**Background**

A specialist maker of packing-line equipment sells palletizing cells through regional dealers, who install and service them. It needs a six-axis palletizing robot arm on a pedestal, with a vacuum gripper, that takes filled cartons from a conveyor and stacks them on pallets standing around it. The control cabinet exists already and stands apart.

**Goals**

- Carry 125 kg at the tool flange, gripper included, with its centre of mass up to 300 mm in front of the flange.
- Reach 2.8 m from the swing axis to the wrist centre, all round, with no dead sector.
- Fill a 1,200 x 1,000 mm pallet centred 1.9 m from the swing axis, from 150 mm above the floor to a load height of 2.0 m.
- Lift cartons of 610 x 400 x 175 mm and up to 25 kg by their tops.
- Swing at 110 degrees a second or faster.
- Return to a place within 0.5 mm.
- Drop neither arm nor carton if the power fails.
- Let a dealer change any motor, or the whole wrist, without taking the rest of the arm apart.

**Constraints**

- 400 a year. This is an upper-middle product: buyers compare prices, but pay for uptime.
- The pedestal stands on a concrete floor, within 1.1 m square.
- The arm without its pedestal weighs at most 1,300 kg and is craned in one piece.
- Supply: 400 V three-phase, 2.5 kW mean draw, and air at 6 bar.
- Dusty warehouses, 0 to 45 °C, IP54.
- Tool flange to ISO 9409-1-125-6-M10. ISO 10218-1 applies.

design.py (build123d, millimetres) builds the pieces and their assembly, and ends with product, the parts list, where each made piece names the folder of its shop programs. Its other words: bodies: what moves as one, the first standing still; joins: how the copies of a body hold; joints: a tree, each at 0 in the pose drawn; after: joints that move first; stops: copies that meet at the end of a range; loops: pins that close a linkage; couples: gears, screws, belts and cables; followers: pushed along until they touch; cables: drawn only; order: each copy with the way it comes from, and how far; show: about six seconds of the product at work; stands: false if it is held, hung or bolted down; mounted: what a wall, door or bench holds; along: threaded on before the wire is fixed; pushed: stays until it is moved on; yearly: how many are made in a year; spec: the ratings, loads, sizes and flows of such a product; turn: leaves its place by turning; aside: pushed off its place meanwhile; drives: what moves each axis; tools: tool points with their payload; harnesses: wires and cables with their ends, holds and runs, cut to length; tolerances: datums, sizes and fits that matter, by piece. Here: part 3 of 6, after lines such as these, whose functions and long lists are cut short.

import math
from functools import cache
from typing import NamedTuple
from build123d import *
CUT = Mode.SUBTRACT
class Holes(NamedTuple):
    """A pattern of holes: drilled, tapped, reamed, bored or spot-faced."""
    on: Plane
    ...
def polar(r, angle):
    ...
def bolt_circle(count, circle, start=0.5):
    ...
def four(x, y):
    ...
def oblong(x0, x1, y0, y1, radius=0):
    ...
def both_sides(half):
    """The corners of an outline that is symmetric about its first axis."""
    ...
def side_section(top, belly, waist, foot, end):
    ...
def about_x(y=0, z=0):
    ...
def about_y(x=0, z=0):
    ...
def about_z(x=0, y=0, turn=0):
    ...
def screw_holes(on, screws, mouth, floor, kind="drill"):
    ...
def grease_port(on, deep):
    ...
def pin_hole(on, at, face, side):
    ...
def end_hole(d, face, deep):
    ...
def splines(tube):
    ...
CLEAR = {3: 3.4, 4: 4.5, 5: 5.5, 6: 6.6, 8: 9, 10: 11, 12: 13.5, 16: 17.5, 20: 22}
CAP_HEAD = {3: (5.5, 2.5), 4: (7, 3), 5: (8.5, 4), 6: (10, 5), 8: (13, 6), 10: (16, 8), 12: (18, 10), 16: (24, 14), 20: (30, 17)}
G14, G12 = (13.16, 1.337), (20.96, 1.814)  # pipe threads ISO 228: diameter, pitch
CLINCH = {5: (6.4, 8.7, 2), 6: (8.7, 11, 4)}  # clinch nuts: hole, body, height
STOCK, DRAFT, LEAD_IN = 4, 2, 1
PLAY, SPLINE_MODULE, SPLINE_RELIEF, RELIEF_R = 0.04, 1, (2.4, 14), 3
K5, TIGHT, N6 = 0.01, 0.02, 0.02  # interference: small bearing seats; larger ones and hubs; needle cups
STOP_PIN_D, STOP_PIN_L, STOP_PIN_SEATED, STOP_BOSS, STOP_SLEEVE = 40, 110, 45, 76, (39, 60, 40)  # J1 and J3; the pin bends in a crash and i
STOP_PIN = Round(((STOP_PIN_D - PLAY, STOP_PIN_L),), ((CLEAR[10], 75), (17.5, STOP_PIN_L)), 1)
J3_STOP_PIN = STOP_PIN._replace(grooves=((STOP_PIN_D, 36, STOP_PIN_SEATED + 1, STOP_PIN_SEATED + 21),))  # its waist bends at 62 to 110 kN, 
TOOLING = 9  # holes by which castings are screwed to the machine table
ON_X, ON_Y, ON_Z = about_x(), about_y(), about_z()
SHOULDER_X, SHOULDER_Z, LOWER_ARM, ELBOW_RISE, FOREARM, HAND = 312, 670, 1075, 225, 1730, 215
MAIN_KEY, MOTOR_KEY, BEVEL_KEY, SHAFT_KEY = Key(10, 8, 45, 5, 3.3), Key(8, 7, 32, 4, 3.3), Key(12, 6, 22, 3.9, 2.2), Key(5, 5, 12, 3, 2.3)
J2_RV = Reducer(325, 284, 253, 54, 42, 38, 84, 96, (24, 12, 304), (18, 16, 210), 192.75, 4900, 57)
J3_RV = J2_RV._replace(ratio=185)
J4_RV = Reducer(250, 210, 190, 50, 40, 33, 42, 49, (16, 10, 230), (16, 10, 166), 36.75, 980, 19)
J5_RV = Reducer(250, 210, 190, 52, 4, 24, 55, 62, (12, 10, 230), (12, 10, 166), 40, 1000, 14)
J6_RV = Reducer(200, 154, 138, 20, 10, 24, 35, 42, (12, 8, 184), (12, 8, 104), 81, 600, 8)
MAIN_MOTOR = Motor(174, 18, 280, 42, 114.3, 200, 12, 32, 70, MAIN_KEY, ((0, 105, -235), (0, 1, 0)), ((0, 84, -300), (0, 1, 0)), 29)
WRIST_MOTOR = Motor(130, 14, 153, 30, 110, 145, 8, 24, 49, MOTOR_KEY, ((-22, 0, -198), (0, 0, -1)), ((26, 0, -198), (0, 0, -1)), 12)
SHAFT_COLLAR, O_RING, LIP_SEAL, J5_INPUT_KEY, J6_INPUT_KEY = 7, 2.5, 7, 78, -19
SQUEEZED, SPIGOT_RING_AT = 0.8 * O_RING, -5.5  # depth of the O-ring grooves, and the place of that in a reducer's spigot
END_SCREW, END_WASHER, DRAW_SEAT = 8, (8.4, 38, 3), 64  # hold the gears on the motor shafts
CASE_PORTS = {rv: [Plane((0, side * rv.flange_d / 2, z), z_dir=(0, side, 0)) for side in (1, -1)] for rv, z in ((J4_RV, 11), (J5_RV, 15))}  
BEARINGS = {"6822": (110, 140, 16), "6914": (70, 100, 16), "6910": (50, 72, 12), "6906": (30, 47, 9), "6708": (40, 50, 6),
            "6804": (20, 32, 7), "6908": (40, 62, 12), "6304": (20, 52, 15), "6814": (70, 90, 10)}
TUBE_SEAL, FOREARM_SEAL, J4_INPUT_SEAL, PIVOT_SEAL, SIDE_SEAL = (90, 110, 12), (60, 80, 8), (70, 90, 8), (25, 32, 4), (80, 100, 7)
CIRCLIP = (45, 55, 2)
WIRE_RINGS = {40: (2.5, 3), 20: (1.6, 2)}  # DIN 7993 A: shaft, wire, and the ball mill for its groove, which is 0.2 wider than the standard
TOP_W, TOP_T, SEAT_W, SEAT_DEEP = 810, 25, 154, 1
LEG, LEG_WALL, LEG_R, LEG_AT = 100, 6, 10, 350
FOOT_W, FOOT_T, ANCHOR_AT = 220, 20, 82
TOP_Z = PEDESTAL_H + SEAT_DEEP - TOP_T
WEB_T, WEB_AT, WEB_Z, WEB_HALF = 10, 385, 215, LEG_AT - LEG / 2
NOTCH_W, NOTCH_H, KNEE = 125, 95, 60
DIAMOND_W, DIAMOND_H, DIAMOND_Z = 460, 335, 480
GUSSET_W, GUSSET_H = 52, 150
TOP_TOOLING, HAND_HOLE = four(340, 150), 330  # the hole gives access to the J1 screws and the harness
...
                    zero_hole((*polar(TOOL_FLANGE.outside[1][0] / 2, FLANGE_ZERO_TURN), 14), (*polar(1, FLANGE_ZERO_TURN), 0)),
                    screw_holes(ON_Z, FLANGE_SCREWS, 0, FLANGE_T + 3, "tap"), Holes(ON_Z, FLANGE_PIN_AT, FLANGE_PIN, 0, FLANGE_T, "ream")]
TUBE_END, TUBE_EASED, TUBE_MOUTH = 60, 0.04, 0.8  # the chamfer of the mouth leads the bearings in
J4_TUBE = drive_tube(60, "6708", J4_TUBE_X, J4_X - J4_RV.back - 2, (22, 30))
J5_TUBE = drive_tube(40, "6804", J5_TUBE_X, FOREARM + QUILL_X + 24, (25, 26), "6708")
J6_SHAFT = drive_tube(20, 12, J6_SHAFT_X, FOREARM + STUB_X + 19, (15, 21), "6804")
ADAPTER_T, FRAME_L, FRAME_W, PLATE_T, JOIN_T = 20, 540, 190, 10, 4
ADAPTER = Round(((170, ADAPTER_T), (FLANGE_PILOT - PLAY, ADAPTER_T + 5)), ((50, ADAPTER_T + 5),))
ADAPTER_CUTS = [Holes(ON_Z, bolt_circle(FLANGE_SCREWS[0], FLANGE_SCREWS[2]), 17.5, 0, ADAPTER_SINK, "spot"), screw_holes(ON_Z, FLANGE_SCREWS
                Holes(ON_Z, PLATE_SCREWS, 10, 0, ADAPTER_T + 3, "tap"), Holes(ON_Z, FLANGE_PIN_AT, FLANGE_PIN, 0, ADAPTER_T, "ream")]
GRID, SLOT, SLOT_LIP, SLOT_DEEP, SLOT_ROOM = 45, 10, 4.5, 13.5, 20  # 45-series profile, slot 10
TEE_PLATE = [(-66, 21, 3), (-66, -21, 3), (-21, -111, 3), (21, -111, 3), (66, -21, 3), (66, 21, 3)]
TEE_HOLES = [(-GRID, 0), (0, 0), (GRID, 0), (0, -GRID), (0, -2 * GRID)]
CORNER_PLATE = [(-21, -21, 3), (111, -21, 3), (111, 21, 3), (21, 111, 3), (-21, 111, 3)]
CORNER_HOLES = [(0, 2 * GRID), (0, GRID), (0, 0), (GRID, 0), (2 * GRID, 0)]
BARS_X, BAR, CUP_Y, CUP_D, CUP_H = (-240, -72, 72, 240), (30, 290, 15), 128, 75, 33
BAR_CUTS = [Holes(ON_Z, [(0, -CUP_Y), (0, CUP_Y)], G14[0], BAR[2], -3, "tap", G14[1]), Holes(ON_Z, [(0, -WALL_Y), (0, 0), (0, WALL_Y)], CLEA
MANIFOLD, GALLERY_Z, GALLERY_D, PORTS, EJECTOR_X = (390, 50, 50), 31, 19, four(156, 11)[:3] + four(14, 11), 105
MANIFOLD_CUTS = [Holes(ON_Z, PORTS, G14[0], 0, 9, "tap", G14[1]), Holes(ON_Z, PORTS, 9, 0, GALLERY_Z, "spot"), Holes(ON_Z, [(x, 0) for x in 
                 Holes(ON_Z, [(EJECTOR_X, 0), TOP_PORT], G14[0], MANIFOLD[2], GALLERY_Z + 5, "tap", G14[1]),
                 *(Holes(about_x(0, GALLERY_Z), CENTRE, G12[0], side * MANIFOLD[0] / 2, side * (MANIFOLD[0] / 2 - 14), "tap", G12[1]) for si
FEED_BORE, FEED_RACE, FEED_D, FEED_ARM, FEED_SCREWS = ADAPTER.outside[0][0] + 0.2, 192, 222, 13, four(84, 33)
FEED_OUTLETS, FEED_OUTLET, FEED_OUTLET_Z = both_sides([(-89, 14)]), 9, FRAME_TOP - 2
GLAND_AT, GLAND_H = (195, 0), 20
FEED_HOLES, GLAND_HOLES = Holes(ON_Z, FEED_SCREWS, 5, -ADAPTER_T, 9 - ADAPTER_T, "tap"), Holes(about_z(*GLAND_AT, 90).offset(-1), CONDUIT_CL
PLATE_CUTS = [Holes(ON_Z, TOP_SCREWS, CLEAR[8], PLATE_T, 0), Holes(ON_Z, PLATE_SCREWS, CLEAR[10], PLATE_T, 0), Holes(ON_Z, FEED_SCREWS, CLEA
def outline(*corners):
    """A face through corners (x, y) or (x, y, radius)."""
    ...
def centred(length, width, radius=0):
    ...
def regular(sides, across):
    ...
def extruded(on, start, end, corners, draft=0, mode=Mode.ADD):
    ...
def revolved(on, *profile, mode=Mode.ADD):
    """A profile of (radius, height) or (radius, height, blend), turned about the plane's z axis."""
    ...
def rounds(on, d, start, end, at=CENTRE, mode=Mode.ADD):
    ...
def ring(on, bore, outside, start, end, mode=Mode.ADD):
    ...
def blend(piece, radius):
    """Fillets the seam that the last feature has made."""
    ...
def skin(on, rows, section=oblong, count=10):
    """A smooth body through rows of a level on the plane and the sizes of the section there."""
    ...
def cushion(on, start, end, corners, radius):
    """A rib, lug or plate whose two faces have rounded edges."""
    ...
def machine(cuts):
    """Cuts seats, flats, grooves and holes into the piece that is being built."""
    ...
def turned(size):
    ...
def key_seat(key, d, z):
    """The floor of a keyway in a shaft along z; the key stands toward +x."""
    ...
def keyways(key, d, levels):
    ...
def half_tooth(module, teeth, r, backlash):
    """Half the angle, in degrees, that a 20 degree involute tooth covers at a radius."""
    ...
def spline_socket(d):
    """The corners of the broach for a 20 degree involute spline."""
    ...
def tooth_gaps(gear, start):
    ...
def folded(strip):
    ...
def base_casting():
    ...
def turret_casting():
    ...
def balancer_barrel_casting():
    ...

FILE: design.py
def arm_outline(inset):
    """The lower arm from the side: two hubs, joined by hollow arcs."""
    a, b = WAIST_R + HUB_R, WAIST_R + ELBOW_HUB_R
    along = (a * a - b * b + LOWER_ARM ** 2) / (2 * LOWER_ARM)
    centre, top = Vector(math.sqrt(a * a - along * along), -along), Vector(0, -LOWER_ARM)
    low, high = centre.normalized() * (HUB_R - inset), top + (centre - top).normalized() * (ELBOW_HUB_R - inset)
    with BuildSketch() as sketch:
        with BuildLine():
            for side in (1, -1):
                ThreePointArc((side * low.X, low.Y), (side * (centre.X - WAIST_R - inset), centre.Y), (side * high.X, high.Y))
            ThreePointArc(low, (0, HUB_R - inset), (-low.X, low.Y))
            ThreePointArc(high, (0, inset - LOWER_ARM - ELBOW_HUB_R), (-high.X, high.Y))
        make_face()
    return sketch.sketch


def arm_room(wall):
    """The hollow of the lower arm, between its hubs."""
    with BuildPart() as room:
        extrude(ON_Y.offset(100) * arm_outline(wall + 2), 300, dir=(0, 1, 0))
        extruded(ON_X, -200, 200, [(y + side * wall, z, *r) for rows, side in ((ARM_INNER, 1), (ARM_OUTER, -1)) for z, y, *r in rows], mode=Mode.INTERSECT)
        extruded(ON_Z, 85, LOWER_ARM - 130 - wall, oblong(-200, 200, 100, 400), mode=Mode.INTERSECT)
        extruded(ON_Y, CHANNEL_Y - wall, 400, oblong(-COVER_HALF - wall / 3, COVER_HALF + wall / 3, -CHANNEL_Z[1] - 4 - wall, 0, 30), mode=CUT)
        revolved(ON_Y, (0, 100), (170 + wall, 100), (170 + wall, 167 + wall), (148 + wall, 175 + wall), (144 + wall, 400), (0, 400), mode=CUT)
        rounds(J3_ON, 2 * (ELBOW_RECESS + 4 + wall), 100, ELBOW_HUB_Y + wall, mode=CUT)
        extruded(DOG_ON, 100, 182 + wall, oblong(-23 - wall, 120, -52 - wall, 110, 20), mode=CUT)  # thick walls under the J2 dog and the J3 stop pin
        extruded(J3_STOP_ON, -62 - wall, 50, oblong(-22 - wall, 22 + wall, -22 - wall, 60, 20), mode=CUT)
    return room.part


@cache
def lower_arm_casting():
    lean = math.tan(math.radians(1.2))
    with BuildPart() as arm:
        loft([ON_Y.offset(y) * arm_outline(abs(y - ARM_PARTING) * lean) for y in (130, ARM_PARTING, 370)], ruled=True)
        extruded(ON_X, -200, 200, [(y, z, *r) for z, y, *r in ARM_INNER + ARM_OUTER], mode=Mode.INTERSECT)
        fillet([e for e in arm.edges() if all(abs(v.Y - ARM_PARTING) > 1 for v in e.vertices()) and e.geom_type != GeomType.LINE], ARM_EDGE)
        # Lugs for the balancer's rod, stop dog, pads for cable clamps
        for start, end in ((BALANCER_Y - LUG_HALF, LUG_BOSS_Y - LUG_BOSS), (LUG_BOSS_Y + LUG_GAP + LUG_BOSS, LUG_Y + STOCK)):
            extruded(CRANK_ON, start, end, [(75, -85), (-LUG_R, -28, LUG_R - 4), (-LUG_R, 28, LUG_R - 4), (75, 85)])
        rounds(CRANK_ON, PIVOT_WASHER[1], LUG_BOSS_Y - LUG_BOSS, LUG_BOSS_Y + STOCK)
        extruded(DOG_ON, STOP_Y - BUFFER[0] / 2, 160, centred(DOG_T - 2, BUFFER[0] - 4, 6), -1.2)
        blend(arm, 5)
        revolved(J3_STOP_ON, (0, STOCK), (STOP_BOSS / 2 - 7, STOCK), (STOP_BOSS / 2 - 6, -12), (0, -12))
        for on in ARM_CLAMPS[::2]:
            extruded(on, -50, STOCK, centred(SLEEVE_CLAMP.width + 12, SLEEVE_CLAMP.length + 14, 10), 4)
        # Rooms for the two reducers, and the dished bolt rings
        skirt, nose = J2_RV.flange_d / 2 + 6, J2_Y + J2_RV.nose + 4
        revolved(ON_Y, (0, 130), (skirt + 1, 130), (skirt, 167, 3), (148, 167), (146, nose), (J2_RV.carrier_d / 2 - STOCK, nose), (J2_RV.carrier_d / 2 - STOCK - 1, nose + 4), (72, nose + 4), (66, nose + 22), (0, nose + 22), mode=CUT)
        revolved(ON_Y, (0, 350), (142, 350), (134, J2_WEB + STOCK, 6), (0, J2_WEB + STOCK), mode=CUT)
        revolved(J3_ON, (0, 190), (ELBOW_RECESS + 3, 190), (ELBOW_RECESS, ELBOW_HUB_Y, 4), (J3_RV.carrier_d / 2 - STOCK, ELBOW_HUB_Y), (J3_RV.carrier_d / 2 - STOCK - 1, ELBOW_HUB_Y + 4), (64, ELBOW_HUB_Y + 4),
                 (58, J3_WEB - 4), (0, J3_WEB - 4), mode=CUT)
        revolved(J3_ON, (0, 370), (130, 370), (127, J3_WEB + STOCK, 4), (72, J3_WEB + STOCK), (68, J3_WEB + 20, 5), (0, J3_WEB + 20), mode=CUT)
        extruded(J3_ON, 190, ELBOW_HUB_Y - 5, oblong(-200, 200, 0, 124), 2, CUT)
        # Cable channel, hollow and core windows
        extruded(ON_Y, CHANNEL_Y, 370, oblong(-CHANNEL_W / 2, CHANNEL_W / 2, -CHANNEL_Z[1], -CHANNEL_Z[0], 45), -6, CUT)
        add(arm_room(ARM_WALL), mode=CUT)
        rounds(ON_Y, WINDOW_D, 130, 240, [(0, -z) for z in ARM_WINDOWS], CUT)
        rounds(ON_Y, WINDOW_D, 240, CHANNEL_Y + 1, [(0, -OUTER_WINDOW)], CUT)
    return arm.part


def gearbox_section(half, top, corner):
    return [(-half, -half, half - 2), (half, -half, half - 2), (half, top, corner), (-half, top, corner)]


def gearbox_drum(wall=0):
    return skin(FORE_ON, [(x, *(size - wall for size in sizes)) for x, *sizes in DRUM_ROWS], gearbox_section, 8)


def web_section(edge, top):
    under, face = MOTOR_BOX + 2, J3_MOTOR_Y - STOCK + 1
    return [(edge, under, 3), (face, under), (face, under - 12), (40, under - 12), (40, top - 14), (0, top, 30), (edge, top, 3)]


def slant_cone(ends):
    return Solid.make_loft([Wire.make_circle(radius, about_y(0, z).offset(y)) for y, z, radius in ends], ruled=True)


@cache
def elbow_housing_casting():
    side_view = Plane.XZ
    with BuildPart() as housing:
        # Gear box of the wrist drives
        extruded(FORE_ON, WRIST_MOTOR_X + 3, MOTOR_PLATE, gearbox_section(GEARBOX_HALF + GEARBOX_DRAFT, GEARBOX_TOP + 1, 44), DRAFT)
        fillet(housing.edges().group_by(Axis.X)[-1], 5)
        add(gearbox_drum())
        revolved(FORE_ON, (0, GEAR_ROOM[1]), (GEARBOX_HALF - 0.5, GEAR_ROOM[1], 5), (GEARBOX_HALF - 1.5, ROOT_X + STOCK), (0, ROOT_X + STOCK))
        for turn, high in DRUM_RIBS.items():
            rib = [(110, MOTOR_PLATE - 20, 7), (high, MOTOR_PLATE - 20, 7), (high - 2, 205, 30), (GEARBOX_HALF - 8, ROOT_X - 3, 7), (110, ROOT_X - 3, 7)]
            add(cushion(Plane(FORE_ON.location * Rot(0, 0, turn) * Rot(90, 0, 0)), -DRUM_RIB_T / 2, DRUM_RIB_T / 2, rib, 6))
        extruded(Plane(ELBOW_NIPPLES[0].location * Pos(-20, 0)), -18, 0, centred(96, 58, 26), 30)
        revolved(ELBOW_PLUG, (0, -18), (20, -18), (12, 0), (0, 0))
        for y, z in MOTOR_AT.values():
            extruded(about_x(y, z + ELBOW_RISE), WRIST_MOTOR_X - STOCK, WRIST_MOTOR_X + 5, centred(128, 128, 10))
        extruded(SIDE_GUIDE_ON, -26, 0, centred(GUIDE.width + 14, GUIDE.length + 14, 14), 10)
        for ear in EARS:
            extruded(ear, ROOT_X - 20 - EAR_T, ROOT_X - 20, EAR)
        # Ring of the J3 reducer, box of its motor, and the arm that joins them to the gear box
        revolved(ON_Y, (0, -8), (MOTOR_BOX - 6, -8), (MOTOR_BOX - 2, 84, 16), (RING_R, 118, 44), (RING_R, J3_Y + STOCK), (0, J3_Y + STOCK))
        add(slant_cone(BELLY))
        extruded(ON_Y, J3_MOTOR_Y - STOCK, 0, centred(2 * MOTOR_BOX - 2, 2 * MOTOR_BOX - 2, 14))
        add(cushion(side_view, -J3_MOTOR_Y - 3, -150, MOTOR_CASE, 12))
        add(cushion(side_view, -SIDE_ARM_Y[0], -SIDE_ARM_Y[1], SIDE_ARM, 6))
        add(cushion(side_view, -HORN_Y[0], -HORN_Y[1], HORN, 7))
        add(skin(ON_X, STRAP_ROWS))
        add([skin(ON_X, rows) for rows in FLARE_ROWS])
        add(skin(ON_X, WEB_ROWS, web_section))
        with BuildPart():
            waist, rim, end = DRUM_ROWS[1][1], 2 * GEARBOX_HALF, FRONT_WALL + 2 * SADDLE_BLEND
            extruded(ON_X, WRIST_MOTOR_X + 3, GEAR_ROOM[1], ELBOW_GUSSET)
            revolved(FORE_ON, (0, 0), (rim, 0), (rim, FRONT_WALL), (waist + 1, FRONT_WALL, SADDLE_BLEND), (waist - 5, end), (0, end), mode=Mode.INTERSECT)
        # Cored rooms
        with BuildPart(mode=CUT) as gear_room:
            add(gearbox_drum(DRUM_WALL))
            rounds(FORE_ON, 4 * GEARBOX_TOP, *GEAR_ROOM, mode=Mode.INTERSECT)
            fillet(gear_room.edges().group_by(Axis.X)[0], GEAR_ROOM_BLEND)
        rounds(FORE_ON, ROOT_PILOT - 2 * STOCK, GEAR_ROOM[0] + 1, ROOT_X + STOCK, mode=CUT)
        rounds(FORE_ON, 84, WRIST_MOTOR_X - STOCK, GEAR_ROOM[0] + GEAR_ROOM_BLEND, list(MOTOR_AT.values()), CUT)
        for y, z in MOTOR_AT.values():  # bosses keep the motors' threads blind
            rounds(about_x(y, z + ELBOW_RISE), 22, GEAR_ROOM[0] - 2, GEAR_ROOM[0] + 7, bolt_circle(4, WRIST_MOTOR.circle))
        bore = J3_RV.body_d / 2 - STOCK
        revolved(ON_Y, (0, J3_MOTOR_Y - STOCK), (50, J3_MOTOR_Y - STOCK), (50, 2), (72, 2, 8), (74, 96, 20), (bore, 124, 10), (bore, J3_Y + STOCK), (0, J3_Y + STOCK), mode=CUT)
        add(slant_cone(BELLY_ROOM), mode=CUT)
        extruded(ON_Y, 12, 122, oblong(30, FRONT_WALL - 22, -70, 70, 42), mode=CUT)
        for pocket in ([(14, 204, 10), (14, 176, 8), (60, 168, 10), (60, 236, 10)], [(76, 205, 12), (76, 160, 10), (122, 130, 10), (122, 205, 12)]):
            extruded(side_view, -SIDE_ARM_Y[1] - 6, 18 - SIDE_ARM_Y[1], pocket, 10, CUT)
        extruded(side_view, -SIDE_ARM_Y[0], -SIDE_ARM_Y[0] - 22, oblong(12, 84, 142, 202, 16), 8, CUT)
    return housing.part


def forearm_profile(wall):
    return [(r - wall, x, blend) for r, x, blend in FOREARM_SKIN[1:-2]]


@cache
def forearm_casting():
    start, end, root_r, nose_r = ROOT_BEARING_X - STOCK, J4_X + STOCK, GEARBOX_HALF - 1, J4_RV.flange_d / 2
    with BuildPart() as forearm:
        revolved(ON_X, (0, start), (root_r, start), (root_r, ROOT_X + ROOT_FLANGE + 3), *FOREARM_SKIN, (nose_r, 1406, 3), (nose_r, end), (0, end))
        for x in RAIL_POSTS:
            revolved(about_z(x, 0), (0, 50), (22, 50), (17, RAIL_Z, 2), (0, RAIL_Z))
            blend(forearm, 6)
        extruded(about_z(1285, 0), 40, RAIL_Z, centred(120, 84, 24), 8)
        blend(forearm, 6)
        extruded(NOSE_GUIDE_ON, -50, 0, centred(GUIDE.width + 22, GUIDE.length + 18, 18), 10)
        revolved(ON_X, (0, start), (34, start), (34, 277), (94, 277, 12), *forearm_profile(FOREARM_WALL), (J4_RV.body_d / 2 - STOCK, 1386, 8), (J4_RV.body_d / 2 - STOCK, end), (0, end), mode=CUT)
    return forearm.part


@cache
def wrist_housing_casting():
    back, side = J4_SEAT - WRIST_PILOT - STOCK, J5_SEAT - WRIST_PILOT - STOCK
    with BuildPart() as wrist:
        revolved(ON_X, (0, back), (40, back), (105, back + 2), (105, J4_SEAT + WRIST_FLANGE + 3), (NECK_R + 4, J4_SEAT + WRIST_FLANGE + 5, 11), (NECK_R, -170, 200), (NECK_R, -20), (0, -20))
        revolved(ON_Y, (0, side), (78, side), (75, 0, 300), (SIDE_SKIRT / 2, SIDE_SKIRT_Y - 3, 3), (43, SIDE_SKIRT_Y - 3), (42, TRUNNION_TOP + STOCK), (0, TRUNNION_TOP + STOCK))
        blend(wrist, 10)
        extruded(NECK_PAD.on, -24, 0, centred(46, 74, 8), 6)
        revolved(ON_Y, (0, side), (J5_FLANGE_R - 1, side), (J5_FLANGE_R, J5_SEAT + WRIST_FLANGE + 3, 5), (0, J5_SEAT + WRIST_FLANGE + 3))
        revolved(ON_X, (0, back), (INPUT_D / 2 - STOCK, back), (INPUT_D / 2 - STOCK, INPUT_X + 86), (WRIST_ROOM - 1, INPUT_X + 92), (WRIST_ROOM - 1, 0), (0, 0), mode=CUT)
        revolved(ON_Y, (0, side), (BEVEL_ROOM + 2, side), (BEVEL_ROOM - 1, WRIST_ROOM + 8, 10), (40, WRIST_ROOM + 8, 6), (34, WRIST_ROOM - 2), (19, WRIST_ROOM - 2),
                 (20, SIDE_Y + 20), (0, SIDE_Y + 20), mode=CUT)
    return wrist.part


def parted(corners, half, mode=Mode.ADD):
    """A block that tapers both ways from the parting plane z = 0."""
    add(extrude(outline(*corners), half, taper=1.1, mode=Mode.PRIVATE) + extrude(outline(*corners), -half, taper=1.1, mode=Mode.PRIVATE), mode=mode)


def cradle_section(crest, radius, shoulder, half, foot):
    """A dome between two shoulders; its flanks leave the wrist's neck room at both ends of J5."""
    run = shoulder - crest - radius
    flank = math.atan2(half, run) - math.asin(radius / math.hypot(half, run))
    return both_sides([(crest + radius - radius / math.sin(flank), 0, radius), (shoulder, half, 9), (J6_X + 3 * STOCK, foot)])


@cache
def tilting_body_casting():
    outer, inner, end = TILT_RING_Y[0] - STOCK, TILT_RING_Y[1], J6_X + STOCK
    with BuildPart() as body:
        with BuildSketch(ON_Y.offset(outer)):
            with BuildLine():
                tangent = polar(TILT_RING_R, math.degrees(math.atan2(TILT_WEB, end + STOCK) + math.acos(TILT_RING_R / math.hypot(TILT_WEB, end + STOCK))))
                sides = Polyline(*both_sides([tangent, (end + STOCK, TILT_WEB)]))
                ThreePointArc(sides @ 0, (-TILT_RING_R, 0), sides @ 1)
            make_face()
            Circle(J5_RV.body_d / 2 - STOCK, mode=CUT)
        extrude(amount=inner - outer, dir=ON_Y.z_dir)
        parted(oblong(-end, 2 * end, outer, inner), TILT_RING_R + 1, Mode.INTERSECT)
        add(skin(ON_Y, TILT_ROWS, cradle_section, 18))
        for plug in TILT_PLUGS:
            revolved(plug, (0, -12), (17, -12), (8, 0), (0, 0))
        parted(oblong(-end, end, -end, SIDE_Y + STOCK), TILT_RING_R + 1, Mode.INTERSECT)
        with BuildPart():
            rounds(LAY_ON, 2 * LAY_R, SIDE_Y, BEVEL_TOP + STOCK)
            parted(oblong(0, end, 0, BEVEL_TOP + STOCK - 1), LAY_R + 1, Mode.INTERSECT)
    return body.part


@cache
def side_gear_case_casting():
    with BuildPart() as case:
        add(skin(ON_Y, [*SIDE_ROWS[:-1], (SIDE_TOP + SIDE_STOCK, *SIDE_ROWS[-1][1:])], side_section, 4))
        revolved(ON_Y, (0, SIDE_SKIRT_Y - SIDE_STOCK), (SIDE_SKIRT / 2 + 2, SIDE_SKIRT_Y - SIDE_STOCK), (SIDE_SKIRT / 2 + SIDE_STOCK, SIDE_ROWS[0][0]), (0, SIDE_ROWS[0][0]))
        extruded(about_y(IDLER_X, 0), SIDE_TOP + SIDE_STOCK, SIDE_FLOOR + SIDE_STOCK, centred(LAY_X + 63, 63, 30), DRAFT, CUT)
        revolved(ON_Y, (0, SIDE_SKIRT_Y - SIDE_STOCK), (42, SIDE_SKIRT_Y - SIDE_STOCK), (38, TRUNNION_TOP - 1, 3), (0, TRUNNION_TOP - 1), mode=CUT)
    return case.part


@cache
def j5_cover_casting():
    (crown, step), (rim, high) = J5_COVER
    with BuildPart() as cover:
        revolved(ON_Z, (0, 0), (crown / 2 - 2, 0, 3), (crown / 2, step - SIDE_STOCK), (rim / 2, step - SIDE_STOCK), (rim / 2 - 0.5, high + SIDE_STOCK), (J5_RV.body_d / 2 - SIDE_STOCK, high + SIDE_STOCK),
                 (J5_RV.body_d / 2 - 6, J5_COVER_FLOOR - 1, 3), (0, J5_COVER_FLOOR - 1))
    return cover.part


# ======== Made pieces

def make_base():
    with BuildPart() as base:
        add(base_casting())
        machine(BASE_CUTS + BASE_SMALL_HOLES)
    return base.part


def make_turret():
    with BuildPart() as turret:
        add(turret_casting())
        machine(TURRET_CUTS)
    return turret.part


def balancer_head_casting():
    pilot, rim = HEAD_PILOT / 2 + STOCK, BARREL_R - 2
    with BuildPart() as head:
        revolved(ON_Z, (0, -HEAD_SPIGOT - STOCK), (pilot - 1, -HEAD_SPIGOT - STOCK, 3), (pilot, -STOCK, 4), (rim - 1, -STOCK, 3), (rim, HEAD_FLANGE + STOCK),
                 (HEAD_BOSS[0] / 2, HEAD_FLANGE + STOCK, 2), (HEAD_BOSS[0] / 2 - 0.3, HEAD_BOSS[1] + STOCK), (0, HEAD_BOSS[1] + STOCK))
    return head.part


def make_balancer_head():
    with BuildPart() as head:
        add(balancer_head_casting())
        machine(HEAD_CUTS)
    return head.part


def make_balancer_barrel():
    with BuildPart() as barrel:
        add(balancer_barrel_casting())
        machine(BARREL_CUTS)
    return barrel.part


def make_lower_arm():
    with BuildPart() as arm:
        add(lower_arm_casting())
        machine(LOWER_ARM_CUTS)
    return arm.part

def make_elbow_housing():
    with BuildPart() as housing:
        add(elbow_housing_casting())
        machine(ELBOW_CUTS)
    return housing.part


def make_forearm():
    with BuildPart() as forearm:
        add(forearm_casting())
        machine(FOREARM_CUTS)
    return forearm.part


def make_wrist_housing():
    with BuildPart() as wrist:
        add(wrist_housing_casting())
        machine(WRIST_CUTS)
    return wrist.part


def make_tilting_body():
    with BuildPart() as body:
        add(tilting_body_casting())
        machine(TILT_CUTS)
    return body.part


def make_pedestal_top():
    with BuildPart() as top:
        extruded(ON_Z, 0, TOP_T, centred(TOP_W, TOP_W, 10))
        rounds(ON_Z, TOOLING, 0, TOP_T, TOP_TOOLING, CUT)
        rounds(ON_Z, HAND_HOLE, 0, TOP_T, mode=CUT)
        machine(TOP_SEATS + TOP_HOLES)
    return top.part


def make_pedestal_leg():
    with BuildPart() as leg:
        with BuildSketch():
            RectangleRounded(LEG, LEG, LEG_R)
            RectangleRounded(LEG - 2 * LEG_WALL, LEG - 2 * LEG_WALL, LEG_R - LEG_WALL, mode=CUT)
        extrude(amount=TOP_Z - FOOT_T)
        machine(LEG_VENT)
    return leg.part


def make_pedestal_web():
    half = [(WEB_HALF - NOTCH_W, TOP_Z), (WEB_HALF - NOTCH_W, TOP_Z - NOTCH_H, 70), (WEB_HALF, TOP_Z - NOTCH_H), (WEB_HALF, WEB_Z - KNEE), (WEB_HALF - 15, WEB_Z - KNEE), (WEB_HALF - 15, WEB_Z, KNEE - 5)]
    with BuildPart() as web:
        extruded(ON_Z, 0, WEB_T, half + [(-x, *rest) for x, *rest in half[::-1]])
        extruded(ON_Z, 0, WEB_T, [(x * DIAMOND_W / 2, DIAMOND_Z + z * DIAMOND_H / 2, 20) for x, z in ((1, 0), (0, 1), (-1, 0), (0, -1))], mode=CUT)
    return web.part


def make_pedestal_foot():
    with BuildPart() as foot:
        extruded(ON_Z, 0, FOOT_T, centred(FOOT_W, FOOT_W, 10))
        rounds(ON_Z, CLEAR[20], 0, FOOT_T, four(ANCHOR_AT, ANCHOR_AT), CUT)  # for M20 floor anchors
    return foot.part


def make_pedestal_gusset():
    with BuildPart() as gusset:
        extruded(ON_Z, 0, WEB_T, [(0, 10), (10, 0), (GUSSET_W, 0), (GUSSET_W, 12), (10, GUSSET_H), (0, GUSSET_H)])
    return gusset.part


def make_connector_panel():
    with BuildPart() as panel:
        with BuildSketch():
            RectangleRounded(PANEL_W, PANEL_H, 6)
            for at, width, _ in SOCKETS.values():
                with Locations(at):
                    RectangleRounded(width + 1, SOCKET_H + 1, 2, mode=CUT)
            with Locations(BATTERY_AT):
                RectangleRounded(BATTERY_W + 1, BATTERY_W + 1, 4, mode=CUT)
        extrude(amount=PANEL_T)
        rounds(ON_Z, CLEAR[5], 0, PANEL_T, PANEL_SCREWS + TRAY_SCREWS, CUT)
        rounds(ON_Z, 13.5, 0, PANEL_T, [AIR_AT], CUT)
        machine(PANEL_CUTS)
    return panel.part


def make_base_tray():
    with BuildPart() as tray:
        folded(TRAY)
    return tray.part


def make_arm_cable_cover():
    with BuildPart() as cover:
        folded(ARM_COVER)
    return cover.part


def make_deck_cable_bracket():
    with BuildPart() as bracket:
        folded(DECK_BRACKET)
    return bracket.part


def make_swing_cable_bracket():
    with BuildPart() as bracket:
        folded(SWING_BRACKET)
    return bracket.part


def make_arm_cable_bracket():
    with BuildPart() as bracket:
        folded(ARM_BRACKET)
    return bracket.part


def make_upper_cable_bracket():
    with BuildPart() as bracket:
        folded(UPPER_BRACKET)
    return bracket.part


def make_lower_cable_bracket():
    with BuildPart() as bracket:
        folded(LOWER_BRACKET)
    return bracket.part


def make_battery_board():
    with BuildPart() as board:
        extruded(ON_Z, 0, BOARD[2], centred(*BOARD[:2]))
        rounds(ON_Z, 3.2, 0, BOARD[2], BOARD_HOLES, CUT)
    return board.part


def make_guard_tube():
    with BuildPart() as tube:
        turned(GUARD_TUBE)
        machine(GUARD_CUTS)
    return tube.part


def make_balancer_cylinder():
    with BuildPart() as cylinder:
        turned(CYLINDER)
        machine(CYLINDER_CUTS)
    return cylinder.part


def make_cylinder_bottom():
    with BuildPart() as bottom:
        turned(CYLINDER_BOTTOM)
    return bottom.part


def make_piston():
    with BuildPart() as piston:
        turned(PISTON)
        machine(PISTON_CUTS)
    return piston.part


def make_piston_rod():
    with BuildPart() as rod:
        turned(PISTON_ROD)
        rounds(ON_Z, VENT_D, 0, PISTON_ROD.outside[-1][1], mode=CUT)
    return rod.part


def make_balancer_pin():
    with BuildPart() as pin:
        turned(BALANCER_PIN)
        machine(PIN_CUTS)
    return pin.part


def make_rod_pin():
    with BuildPart() as pin:
        turned(ROD_PIN)
        machine(ROD_PIN_CUTS)
    return pin.part


def make_rod_eye():
    with BuildPart() as eye:
        extruded(ON_Y, -ROD_EYE_W / 2, ROD_EYE_W / 2, ROD_EYE_OUTLINE)
        machine(ROD_EYE_CUTS)
    return eye.part


def spur_gear(size, cuts=()):
    with BuildPart() as gear:
        turned(size.blank)
        tooth_gaps(size, size.start)
        if size.key:
            extruded(ON_Z, 0, size.length, oblong(0, size.keyway, -size.key.width / 2, size.key.width / 2), mode=CUT)
        machine(cuts)
    return gear.part


def make_j1_centre_gear():
    return spur_gear(J1_WHEEL, J1_WHEEL_CUTS)


def make_j1_pinion():
    return spur_gear(J1_PINION)


def make_j4_pinion():
    return spur_gear(PINIONS["J4"])


def make_j5_pinion():
    return spur_gear(PINIONS["J5"])


def make_j6_pinion():
    return spur_gear(PINIONS["J6"])


def make_j4_gear():
    return spur_gear(J4_WHEEL)


def make_j5_gear():
    return spur_gear(J5_WHEEL)


def make_j6_gear():
    return spur_gear(J6_WHEEL)


def make_side_gear():
    return spur_gear(SIDE_GEAR)


def make_idler_gear():
    return spur_gear(IDLER)


def keyed_shaft(size, gear, levels, cuts=()):
    with BuildPart() as shaft:
        turned(size)
        keyways(gear.key, gear.bore, levels)
        machine(cuts)
    return shaft.part


def splined_tube(size):
    with BuildPart() as tube:
        turned(size._replace(grooves=size.grooves[:2]))
        for _, floor, start, end in size.grooves[2:]:
            with Locations((0, 0, (start + end) / 2)):
                Torus((floor + end - start) / 2, (end - start) / 2, mode=CUT)
        mouth = size.inside[0][0] / 2 + TUBE_MOUTH
        for z, inward in ((0, 1), (size.inside[-1][1], -1)):
            revolved(ON_Z, (0, z), (mouth, z), (0, z + inward * mouth), mode=CUT)
        for teeth, start in splines(size):
            tooth_gaps(teeth, start)
    return tube.part


def make_j4_drive_tube():
    return splined_tube(J4_TUBE)


def make_j5_drive_tube():
    return splined_tube(J5_TUBE)


def make_j6_drive_shaft():
    return splined_tube(J6_SHAFT)


def make_j5_input_quill():
    return keyed_shaft(QUILL, LARGE_MITRE, [QUILL_KEY])


def make_j6_input_shaft():
    return keyed_shaft(STUB, SMALL_MITRE, [STUB_KEY], STUB_CUTS)


def make_bevel_shaft():
    return keyed_shaft(BEVEL_SHAFT, SMALL_MITRE, BEVEL_SHAFT_KEYS, BEVEL_SHAFT_CUTS)


def make_input_housing():
    with BuildPart() as housing:
        turned(INPUT_HOUSING)
        machine(INPUT_CUTS)
    return housing.part


def pierced_ring(size, screws):
    with BuildPart() as piece:
        ring(ON_Z, *size[:2], 0, size[2])
        machine([screw_holes(ON_Z, screws, size[2], 0)])
    return piece.part


def make_input_shim():
    return pierced_ring(INPUT_SHIM, INPUT_SCREWS)


def make_bearing_retainer():
    return pierced_ring(RETAINER, RETAINER_SCREWS)


def make_stop_pin():
    with BuildPart() as pin:
        turned(STOP_PIN)
    return pin.part


def make_j3_stop_pin():
    with BuildPart() as pin:
        turned(J3_STOP_PIN)
    return pin.part


def make_stop_lever():
    with BuildPart() as lever:
        with BuildSketch(), Locations((0, -LEVER_L / 2)):
            SlotCenterToCenter(LEVER_L, LEVER_W, rotation=90)
        extrude(amount=LEVER_T)
        machine(LEVER_CUTS)
    return lever.part


def make_side_gear_case():
    with BuildPart() as case:
        add(side_gear_case_casting())
        machine(SIDE_CASE_CUTS)
    return case.part


def make_side_cover():
    with BuildPart() as cover:
        extruded(ON_Z, 0, SIDE_COVER_T, SIDE_OUTLINE)
        machine(SIDE_COVER_CUTS)
    return cover.part


def make_j5_cover():
    with BuildPart() as cover:
        add(j5_cover_casting())
        machine(J5_COVER_CUTS)
    return cover.part


def make_tool_flange():
    with BuildPart() as flange:
        turned(TOOL_FLANGE)
        machine(TOOL_FLANGE_CUTS)
    return flange.part


def make_conduit_rail():
    with BuildPart() as rail:
        extruded(ON_Z, 0, RAIL_T, oblong(*RAIL_X, -RAIL_W / 2, RAIL_W / 2))
        machine(RAIL_CUTS)
    return rail.part


def make_gripper_adapter():
    with BuildPart() as adapter:
        turned(ADAPTER)
        machine(ADAPTER_CUTS)
    return adapter.part


def make_gripper_plate():
    with BuildPart() as plate:
        extruded(ON_Z, 0, PLATE_T, centred(FRAME_L, FRAME_W, 3))
        machine(PLATE_CUTS)
    return plate.part


def profile_section(cells):
    """45-series profile, so many cells high: a T-slot in each free side of a cell, and a core bore."""
    half = [(SLOT / 2, 1), (SLOT / 2, -SLOT_LIP), (SLOT_ROOM / 2, -SLOT_LIP), (SLOT_ROOM / 2, 4 - SLOT_DEEP), (SLOT / 2 + 1, -SLOT_DEEP)]
    slot = outline(*half, *[(-x, y) for x, y in half[::-1]])
    middles = [(k + 0.5) * GRID for k in range(cells)]
    with BuildSketch() as section:
        RectangleRounded(GRID, cells * GRID, 1.5, align=(Align.CENTER, Align.MIN))
        with Locations(*[(0, y) for y in middles]):
            Circle(SLOT / 2, mode=CUT)
        with Locations(Pos(0, cells * GRID), Rot(0, 0, 180), *[Pos(side * GRID / 2, y) * Rot(0, 0, -side * 90) for y in middles for side in (-1, 1)]):
            add(slot, mode=CUT)
    return section.sketch


def frame_profile(cells):
    with BuildPart() as profile:
        extrude(ON_X * profile_section(cells), FRAME_L / 2, both=True)
    return profile.part


def make_wide_profile():
    return frame_profile(2)


def make_narrow_profile():
    return frame_profile(1)


def joining_plate(corners, holes):
    with BuildPart() as plate:
        extruded(ON_Z, 0, JOIN_T, corners)
        rounds(ON_Z, CLEAR[8], 0, JOIN_T, holes, CUT)
    return plate.part


def make_tee_plate():
    return joining_plate(TEE_PLATE, TEE_HOLES)


def make_corner_plate():
    return joining_plate(CORNER_PLATE, CORNER_HOLES)


def make_cup_bar():
    with BuildPart() as bar:
        extruded(ON_Z, 0, BAR[2], centred(*BAR[:2]))
        machine(BAR_CUTS)
    return bar.part


def make_vacuum_manifold():
    with BuildPart() as manifold:
        extruded(ON_Z, 0, MANIFOLD[2], centred(*MANIFOLD[:2]))
        rounds(about_x(0, GALLERY_Z), GALLERY_D, -MANIFOLD[0] / 2, MANIFOLD[0] / 2, mode=CUT)
        machine(MANIFOLD_CUTS)
    return manifold.part


# ======== Bought pieces

def carrier_holes(rv):
    count, thread, circle = rv.carrier_screws
    return Holes(ON_Z, J5_CARRIER_AT if rv is J5_RV else bolt_circle(count, circle), thread, rv.face, rv.face - 2 * thread, "tap")


def main_bearing(rv):
    """Bore, outside, width and the two levels of a reducer's angular ball bearings."""
    width = round((rv.back + rv.nose) / 6)
    return rv.carrier_d - 10, rv.carrier_d + 10, width, (4 - rv.back, rv.nose - 9 - width)


def o_ring_groove(bore, face):
    ring(ON_Z, bore - 1, bore + 2 * O_RING + 1, face - SQUEEZED, face, CUT)


def carrier_ring_bore(rv):
    _, thread, circle = rv.carrier_screws
    return circle - 3 * thread


def make_reducer_case(rv):
    body, flange = (rv.body_d - PLAY) / 2, rv.flange_d / 2
    _, race, width, levels = main_bearing(rv)
    with BuildPart() as case:
        revolved(ON_Z, (rv.carrier_d / 2 + 0.5, -rv.back), (body - 1, -rv.back), (body, 1 - rv.back), (body, 0), (flange, 0), (flange, rv.flange - 1), (flange - 1, rv.flange),
                 (body, rv.flange), (body, rv.nose - 1), (body - 1, rv.nose), (rv.carrier_d / 2 + 0.5, rv.nose))
        for level in levels:
            rounds(ON_Z, race, level, level + width, mode=CUT)
        rounds(ON_Z, race, rv.nose - LIP_SEAL, rv.nose, mode=CUT)
        if rv is J5_RV:
            rounds(ON_Z, rv.body_d - 4, -rv.back - 1.5, 1 - rv.back)
        else:
            ring(ON_Z, rv.body_d - 2 * SQUEEZED, rv.body_d, SPIGOT_RING_AT - 0.7 * O_RING, SPIGOT_RING_AT + 0.7 * O_RING, CUT)
        if rv is J4_RV:
            ring(ON_Z, J4_INPUT_SEAL[0] + 2, rv.body_d - 4, -rv.back - 1.5, 1 - rv.back)
            ring(ON_Z, J4_INPUT_SEAL[1], J4_INPUT_SEAL[1] + 10, -rv.back - 1.5 - J4_INPUT_SEAL[2], -rv.back)
        machine([screw_holes(ON_Z, rv.case_screws, 0, rv.flange), *(cut for port in CASE_PORTS.get(rv, ()) for cut in grease_port(port, flange - rv.carrier_d / 2))])
    return case.part


def make_reducer_carrier(rv):
    race, outside, width, levels = main_bearing(rv)
    with BuildPart() as carrier:
        ring(ON_Z, rv.bore, rv.carrier_d - PLAY, 2 - rv.back, rv.face)
        for level in levels:
            ring(ON_Z, race - PLAY, outside, level - PLAY, level + width + PLAY, CUT)
        if rv in (J4_RV, J5_RV, J6_RV):
            rounds(ON_Z, rv.bore + 12, 10, 20, mode=CUT)
        o_ring_groove(carrier_ring_bore(rv), rv.face)
        machine([carrier_holes(rv), pin_hole(ON_Z, rv.pin, rv.face, -1)])
    return carrier.part


def make_ring(bore, outside, width):
    with BuildPart() as piece:
        ring(ON_Z, bore, outside, 0, width)
    return piece.part


def make_shaft_seal(bore, outside, width):
    """A radial seal, its lip as it is moulded: smaller than the shaft."""
    r, rim, wall = bore / 2, outside / 2, 0.15 * (outside - bore)
    with BuildPart() as seal:
        revolved(ON_Z, (rim, 0), (rim, width), (r, width), (r + wall / 3, width - wall), (r - 0.3 * wall, 0.8 * wall), (r + wall / 3, wall / 3), (r + wall, wall / 3),
                 (r + wall, width - wall), (rim - wall, width - wall), (rim - wall, 0))
    return seal.part


def make_j1_reducer_input():
    with BuildPart() as sleeve:
        revolved(ON_Z, (48, -29), (54.98, -29), (54.98, -25), (80, -25), (80, -11), (55.4, -11), (55.4, 20), (48, 20))
        machine([J1_INPUT_HOLES])
    return sleeve.part


def make_input_gear(rv, motor_face):
    """The sun gear that is sold with a shoulder or elbow reducer, bored for the motor's shaft."""
    start, tip = motor_face + SHAFT_COLLAR, motor_face + MAIN_MOTOR.reach
    with BuildPart() as gear:
        revolved(ON_Z, (MAIN_MOTOR.shaft / 2, start), (25, start), (25, tip + 6), (15, tip + 16), (15, rv.face - 35), (26.9, rv.face - 35), (26.9, rv.face - 10),
                 (7.5, rv.face - 10), (7.5, tip + DRAW_SEAT), (CLEAR[END_SCREW] / 2, tip + DRAW_SEAT), (CLEAR[END_SCREW] / 2, tip), (MAIN_MOTOR.shaft / 2, tip))
        extruded(ON_Z, start, tip, oblong(0, MAIN_MOTOR.shaft / 2 + MAIN_KEY.in_hub, -MAIN_KEY.width / 2, MAIN_KEY.width / 2), mode=CUT)
    return gear.part


def make_j4_reducer_input():
    back, outside, neck, socket = -J4_RV.back, J4_INPUT_SEAL[0] / 2, J4_RV.bore / 2 - 0.1, J4_WHEEL.inside[2][0] / 2
    with BuildPart() as sleeve:
        revolved(ON_Z, (socket + 2, back - 30), (outside, back - 30), (outside, back + 1.8), (neck, back + 1.8), (neck, 20), (21.5, 20), (21.5, back + 0.3), (socket, back + 0.3), (socket, back - 28))
        extruded(ON_Z, back - 30, back, spline_socket(J4_WHEEL.spline[0]), mode=CUT)
        ring(ON_Z, J4_RV.bore - 1, J4_RV.bore + 11, 10 + PLAY, 20 - PLAY)
    return sleeve.part


def make_j5_reducer_input():
    with BuildPart() as shaft:
        rounds(ON_Z, J5_RV.bore - 0.1, -2.5, J5_RV.face - LARGE_SHIM[2])
        rounds(ON_Z, J5_RV.bore + 11, 10 + PLAY, 20 - PLAY)
        rounds(ON_Z, LARGE_MITRE.bore, 0, INPUT_HOLES["J5"].mouth)
        keyways(BEVEL_KEY, LARGE_MITRE.bore, [J5_INPUT_KEY])
        machine([INPUT_HOLES["J5"]])
    return shaft.part


def make_j6_reducer_input():
    tip = INPUT_HOLES["J6"].mouth
    with BuildPart() as shaft:
        rounds(ON_Z, J6_RV.bore - 0.1, tip + SMALL_SEAT, 30)
        rounds(ON_Z, J6_RV.bore + 11, 10 + PLAY, 20 - PLAY)
        rounds(ON_Z, SMALL_MITRE.bore, tip, 0)
        keyways(SHAFT_KEY, SMALL_MITRE.bore, [J6_INPUT_KEY])
        machine([INPUT_HOLES["J6"]])
    return shaft.part


def make_mitre_gear(size):
    cone, bore, toe, heel = size.cone, size.bore / 2, size.toe, size.on_cone(size.cone, -2.2)
    flank = [(out * size.module, (cone + out * size.module) * math.radians(180 * size.module / (2 * cone) - half_tooth(size.module, 2 * cone / size.module, cone + out * size.module, 0.2))) for out in (-0.5, 0, 0.55, 1.1)]
    flank.insert(0, (-1.25 * size.module, 0.8 * flank[0][1]))
    gap = flank + [(out, -side) for out, side in flank[::-1]]
    ends = [Plane(Rot(0, 45, 0)).offset(along) * outline(*[(x * along / cone, y * along / cone) for x, y in gap]) for along in (cone - size.face - 1, cone + 1)]
    with BuildPart() as gear:
        revolved(ON_Z, (bore, toe[1]), toe, size.on_cone(cone - size.face, 1), size.on_cone(cone, 1), heel, (size.hub / 2, heel[1] + 3), (size.hub / 2, size.back), (bore, size.back))
        with PolarLocations(0, size.teeth, 180 / size.teeth):
            add(Solid.make_loft([end.wire() for end in ends], ruled=True), mode=CUT)
        extruded(ON_Z, 0, size.back, oblong(0, size.bore / 2 + size.key.in_hub, -size.key.width / 2, size.key.width / 2), mode=CUT)
        if size.collar:
            ring(ON_Z, size.collar[0], size.hub, size.back - size.collar[1], size.back, CUT)
            extruded(ON_Z, size.back - size.collar[1], size.back, oblong(0, size.hub, -size.key.width / 2, size.key.width / 2), mode=CUT)
    return gear.part


def motor_rooms(motor):
    """Inner diameter of a motor, and the levels of its stack and its brake."""
    front, rear = -motor.flange - 8, 8 - motor.length
    return round(0.88 * motor.side), (front, rear + motor.brake + 8), (rear + motor.brake, rear)


def make_motor_housing(motor):
    bore, stack, brake = motor_rooms(motor)
    body = [p for x, y in four(1, 1) for p in [(x * motor.side / 2, y * motor.side / 5), (x * motor.side / 5, y * motor.side / 2)][::x * y]]
    with BuildPart() as housing:
        extruded(ON_Z, -motor.flange, 0, centred(motor.side, motor.side, 12))
        extruded(ON_Z, -motor.length, 0, body)
        for level in (stack[0], brake[1]):  # seams of the end shields
            extrude(ON_Z.offset(level) * (outline(*centred(2 * motor.side, 2 * motor.side)) - outline(*[(0.985 * x, 0.985 * y) for x, y in body])), 1.5, dir=(0, 0, 1), mode=CUT)
        rounds(ON_Z, motor.pilot - PLAY, 0, 4)
        if motor is not WRIST_MOTOR:
            socket_boss(*motor.power, 42, 22)
            with Locations((0, -motor.side / 2 - 11, 18 - motor.length)):
                Torus(11, 3.5)  # lifting eye
        rounds(ON_Z, bore, stack[0], brake[1], mode=CUT)
        rounds(ON_Z, motor.shaft + 6 + PLAY, -motor.length, 4, mode=CUT)
        o_ring_groove(o_ring_bore(motor), 0)
        machine([screw_holes(ON_Z, (4, motor.screw, motor.circle), 0, -motor.flange)])
    return housing.part


def o_ring_bore(motor):
    return round(motor.pilot) + 6


def socket_boss(mouth, out, d, length):
    rounds(Plane(mouth, z_dir=out), d, -length, 0)


def make_motor_stator(motor):
    bore, stack, _ = motor_rooms(motor)
    with BuildPart() as stator:
        ring(ON_Z, round(0.6 * bore) + 1.6, bore, *stack)
    return stator.part


def make_motor_brake(motor):
    bore, _, levels = motor_rooms(motor)
    with BuildPart() as brake:
        ring(ON_Z, motor.shaft + 7, bore - 6, *levels)
    return brake.part


def make_motor_encoder(motor):
    with BuildPart() as encoder:
        ring(ON_Z, 10.2, 60, -motor.length - 24, -motor.length)
    return encoder.part


def make_encoder_cap(motor):
    across = round(0.8 * motor.side)
    with BuildPart() as cap:
        extruded(ON_Z, -motor.length - motor.cap, -motor.length, regular(8, across))
        chamfer(cap.edges().group_by(Axis.Z)[0], 5)
        socket_boss(*motor.signal, 18, 16)
        if motor is WRIST_MOTOR:
            socket_boss(*motor.power, 24, 16)
        extruded(ON_Z, 6 - motor.length - motor.cap, -motor.length, regular(8, across - 30), mode=CUT)
        screws_at = bolt_circle(4, across / math.cos(math.pi / 8) - 12, 0.25)
        rounds(ON_Z, 15, -motor.length - motor.cap, -motor.length - 8, screws_at, CUT)
        rounds(ON_Z, 7, -motor.length - 12, -motor.length - 8, screws_at)  # heads of its four screws
    return cap.part


def shaft_end_hole(motor):
    return end_hole(END_SCREW, motor.reach, -20)


def motor_key_seat(motor):
    return key_seat(motor.key, motor.shaft, (SHAFT_COLLAR + motor.reach) / 2)


def make_motor_rotor(motor):
    bore, stack, _ = motor_rooms(motor)
    with BuildPart() as rotor:
        rounds(ON_Z, round(0.6 * bore), stack[0] - 0.2, stack[1])
        rounds(ON_Z, motor.shaft + 6, 0.2 - motor.length, SHAFT_COLLAR)
        rounds(ON_Z, 10, -motor.length - 20, 0)
        rounds(ON_Z, motor.shaft, 0, motor.reach)
        keyways(motor.key, motor.shaft, [motor_key_seat(motor).origin.Z])
        machine([shaft_end_hole(motor)])
    return rotor.part

def make_o_ring(bore):
    with BuildPart() as o_ring:
        Torus((bore + O_RING) / 2, O_RING / 2)
    return o_ring.part


def make_ball_ring(number, outer):
    bore, outside, width = BEARINGS[number]
    land, rib, gap = (bore + 0.32 * (outside - bore)) / 2, (bore + 0.62 * (outside - bore)) / 2, 0.03 * outer
    race = [(land + 10 * gap, 0), (land + 10 * gap, 0.3 * width - gap), (rib + gap, 0.3 * width - gap), (rib + gap, 0.7 * width + gap), (land + 10 * gap, 0.7 * width + gap), (land + 10 * gap, width)]
    with BuildPart() as bearing:
        revolved(ON_Z, *race, *[((outside if outer else bore) / 2, z) for z in (width, 0)])
    return bearing.part


def make_key(key):
    with BuildPart() as piece:
        with BuildSketch():
            SlotOverall(key.length - 0.1, key.width)
        extrude(amount=key.height)
    return piece.part


def make_circlip():
    with BuildPart() as clip:
        ring(ON_Z, *CIRCLIP[:2], 0, CIRCLIP[2])
        extruded(ON_Z, 0, CIRCLIP[2], oblong(0, CIRCLIP[1], -6, 6), mode=CUT)
    return clip.part


def make_snap_ring(size):
    with BuildPart() as clip:
        ring(ON_Z, size.groove, size.groove + math.copysign(2 * size.radial, size.seat - size.groove), 0, size.t)
        extruded(ON_Z, 0, size.t, oblong(0, size.seat, -2, 2), mode=CUT)
    return clip.part


def make_wire_ring(d):
    with BuildPart() as clip:
        Torus(d / 2, WIRE_RINGS[d][0] / 2)
        extruded(ON_Z, -2, 2, oblong(0, d, -1.5, 1.5), mode=CUT)
    return clip.part


def make_lever_screw():
    shoulder, length, thread, stud, _ = LEVER_SCREW
    with BuildPart() as screw:
        revolved(ON_Z, (0, -stud), (thread / 2, -stud), (thread / 2, 0), ((shoulder - PLAY) / 2, 0), ((shoulder - PLAY) / 2, length), (15, length), (15, length + 13), (14, length + 14), (0, length + 14))
        extruded(ON_Z, length + 7, length + 14, regular(6, 10), mode=CUT)
    return screw.part


@cache
def make_screw(standard, d, length):
    head, key = CAP_HEAD[d]
    with BuildPart() as screw:
        crown = [(0.875 * d, 0), (0.875 * d, 0.1 * d), (0.7 * d, 0.37 * d), (0.4 * d, 0.55 * d)] if standard == "ISO7380" else [(head / 2, 0), (head / 2, 0.9 * d), (head / 2 - 0.1 * d, d)]
        top = crown[-1][1]
        revolved(ON_Z, (0, -length), (d / 2, -length), (d / 2, 0), *crown, (0, top))
        extruded(ON_Z, 0.45 * top, top, regular(6, key - (standard == "ISO7380")), mode=CUT)
    return screw.part


def make_nut(d, across, height):
    with BuildPart() as nut:
        extruded(ON_Z, 0, height, regular(6, across))
        rounds(ON_Z, d, 0, height, mode=CUT)
    return nut.part


def make_quill_nut():
    bore, outside, height = QUILL_NUT
    with BuildPart() as nut:
        ring(ON_Z, bore, outside, 0, height)
        with PolarLocations(outside / 2, 4):
            Box(6, 7, 2 * height, mode=CUT)
    return nut.part


def make_clinch_nut(d):
    hole, body, height = CLINCH[d]
    with BuildPart() as nut:
        ring(ON_Z, d, hole, -0.9, 0)
        ring(ON_Z, d, body, 0, height)
    return nut.part


def make_edge_guard():
    inside, outside = GUARD_TUBE.inside[0][0] / 2, TUBE_SEAL[0] / 2
    with BuildPart() as guard:
        revolved(ON_Z, (inside - 1.5, -8), (outside + 1.5, -8), (outside + 1.5, 3, 3.5), (inside - 1.5, 3, 3.5))
        ring(ON_Z, 2 * inside, 2 * outside, -8, 0, CUT)
    return guard.part


def make_locating_pin(d, hole, seated, proud, diamond=False):
    shank, head = (hole + TIGHT) / 2, (d - TIGHT) / 2
    with BuildPart() as pin:
        revolved(ON_Z, (0, -seated), (shank, -seated), (shank, 0), (head, 0), (head, proud - 3), (head - 1, proud), (0, proud))
        for side in (-1, 1) * diamond:
            extruded(ON_Z, 0, proud, [(side * x * d, y * d) for x, y in ((0.05, -0.6), (0.4, 0), (0.05, 0.6), (0.6, 0.6), (0.6, -0.6))], mode=CUT)
    return pin.part


def make_standoff():
    with BuildPart() as standoff:
        extruded(ON_Z, 0, BOARD_RISE, regular(6, 5.5))
        rounds(ON_Z, 3, -5, 0)
        rounds(ON_Z, 3, 2, BOARD_RISE, mode=CUT)
    return standoff.part


def make_grease_nipple():
    with BuildPart() as nipple:
        revolved(ON_Z, (0, -5.5), (5, -5.5), (5, 3), (2.6, 4), (2.4, 6.5), (3.25, 8), (2, 10.5), (0, 10.5))
        extruded(ON_Z, 0, 3, regular(6, 11))
    return nipple.part


def make_buffer():
    d, height, thread, stud = BUFFER
    with BuildPart() as buffer:
        revolved(ON_Z, (0, -stud), (thread / 2, -stud), (thread / 2, 0), (d / 2, 0), (d / 2, height, 4), (0, height))
    return buffer.part


def make_u_cup(bore, outside, width):
    """A pressure seal that is open toward z = 0, its lips spread as they are moulded."""
    r, rim, lip = bore / 2, outside / 2, (outside - bore) / 7
    with BuildPart() as seal:
        revolved(ON_Z, (rim + 0.4, 0), (rim, width / 2), (rim, width), (r, width), (r, width / 2), (r - 0.4, 0), (r + lip, 0), ((r + rim) / 2, width / 2), (rim - lip, 0))
    return seal.part


def gas_stem():
    """Thread and hexagon of a fitting on the balancer."""
    rounds(ON_Z, G14[0], -11, GAS_HEX[0])
    extruded(ON_Z, *GAS_HEX, regular(6, 19))


def make_charging_valve():
    with BuildPart() as valve:
        gas_stem()
        revolved(ON_Z, (0, GAS_HEX[1]), (6, GAS_HEX[1]), (6, 16), (10, 16), (10, 34, 2), (0, 34))
    return valve.part


def make_pressure_gauge():
    with BuildPart() as gauge:
        gas_stem()
        revolved(ON_Z, (0, GAS_HEX[1]), (7, GAS_HEX[1]), (7, 16), (20, 16, 3), (20, 40), (18, 40), (18, 38), (0, 38))
    return gauge.part


def make_pressure_switch():
    with BuildPart() as switch:
        gas_stem()
        rounds(ON_Z, 18, GAS_HEX[1], SWITCH_H)
    return switch.part


def make_clamp_half(size):
    bore, half = size.bore, size.length / 2
    with BuildPart() as clamp:
        extruded(ON_Z, 0, size.height / 2, centred(size.width, size.length, 4))
        revolved(about_y(0, size.height / 2), (0, -half), (bore / 2 + 2, -half), (bore / 2, 4 - half), (bore / 2, half - 4), (bore / 2 + 2, half), (0, half), mode=CUT)
        rounds(ON_Z, CLEAR[6], 0, size.height, size.holes, CUT)
        rounds(ON_Z, 11, 0, CLAMP_SINK, size.holes, CUT)
    return clamp.part


def make_conduit_plug():
    with BuildPart() as plug:
        extruded(ON_Z, 0, 6, centred(CONDUIT_CLAMP.width, 36, 14))
        rounds(ON_Z, 31.5, 0, GLAND_H)
        rounds(ON_Z, CLEAR[6], 0, 6, CONDUIT_CLAMP.holes, CUT)
    return plug.part


def make_feed_through_rotor():
    with BuildPart() as rotor:
        ring(ON_Z, FEED_BORE, FEED_RACE, -ADAPTER_T, -1)
        ring(ON_Z, FEED_BORE, FEED_RACE + 8, 6 - ADAPTER_T, -6)
        rounds(ON_Z, FEED_OUTLET, FEED_OUTLET_Z, -ADAPTER_T, FEED_OUTLETS)
        machine([FEED_HOLES])
    return rotor.part


def make_feed_through_stator():
    pin = (TOOL.inverse() * TILT * Pos(HAND, *TORQUE_PIN_AT)).position
    fork = about_z(pin.X, pin.Y, math.degrees(math.atan2(pin.Y, pin.X)))
    with BuildPart() as stator:
        rounds(ON_Z, FEED_D, 1 - ADAPTER_T, -1)
        chamfer(stator.edges().filter_by(GeomType.CIRCLE), 1.5)
        extruded(ON_Z, -1 - FEED_ARM, -1, oblong(0, GLAND_AT[0] + 22, -31, 31, 12))
        extruded(fork, -1 - FEED_ARM, -1, oblong(-20, 9, -12, 12, 3))
        extruded(fork, -1 - FEED_ARM, -1, oblong(-6, 20, -TORQUE_PIN[0] / 2 - 0.1, TORQUE_PIN[0] / 2 + 0.1, 3), mode=CUT)
        rounds(ON_Z, FEED_RACE + 0.1, -ADAPTER_T, 0, mode=CUT)
        rounds(ON_Z, FEED_RACE + 8.1, 5.95 - ADAPTER_T, -5.95, mode=CUT)
        machine([GLAND_HOLES])
    return stator.part


def make_panel_socket(width, pitch):
    with BuildPart() as socket:
        extruded(ON_Z, 10, 22, oblong(-width / 2 - 2.5, width / 2 + 2.5, -6, SOCKET_LEVER, 4))
        extruded(ON_Z, 10, 22, oblong(-width / 2, width / 2, 0, SOCKET_LEVER - 8), mode=CUT)
        extruded(ON_Z, 0, SOCKET_RIM, centred(pitch + 10, SOCKET_FLANGE, 4))
        extruded(ON_Z, -SOCKET_BACK, 27, centred(width, SOCKET_H, 3))
        extruded(ON_Z, 14, 27, centred(width - 6, SOCKET_H - 6, 2), mode=CUT)
        rounds(ON_Z, CLEAR[4], 0, SOCKET_RIM, four(pitch / 2, SOCKET_PITCH / 2), CUT)
    return socket.part
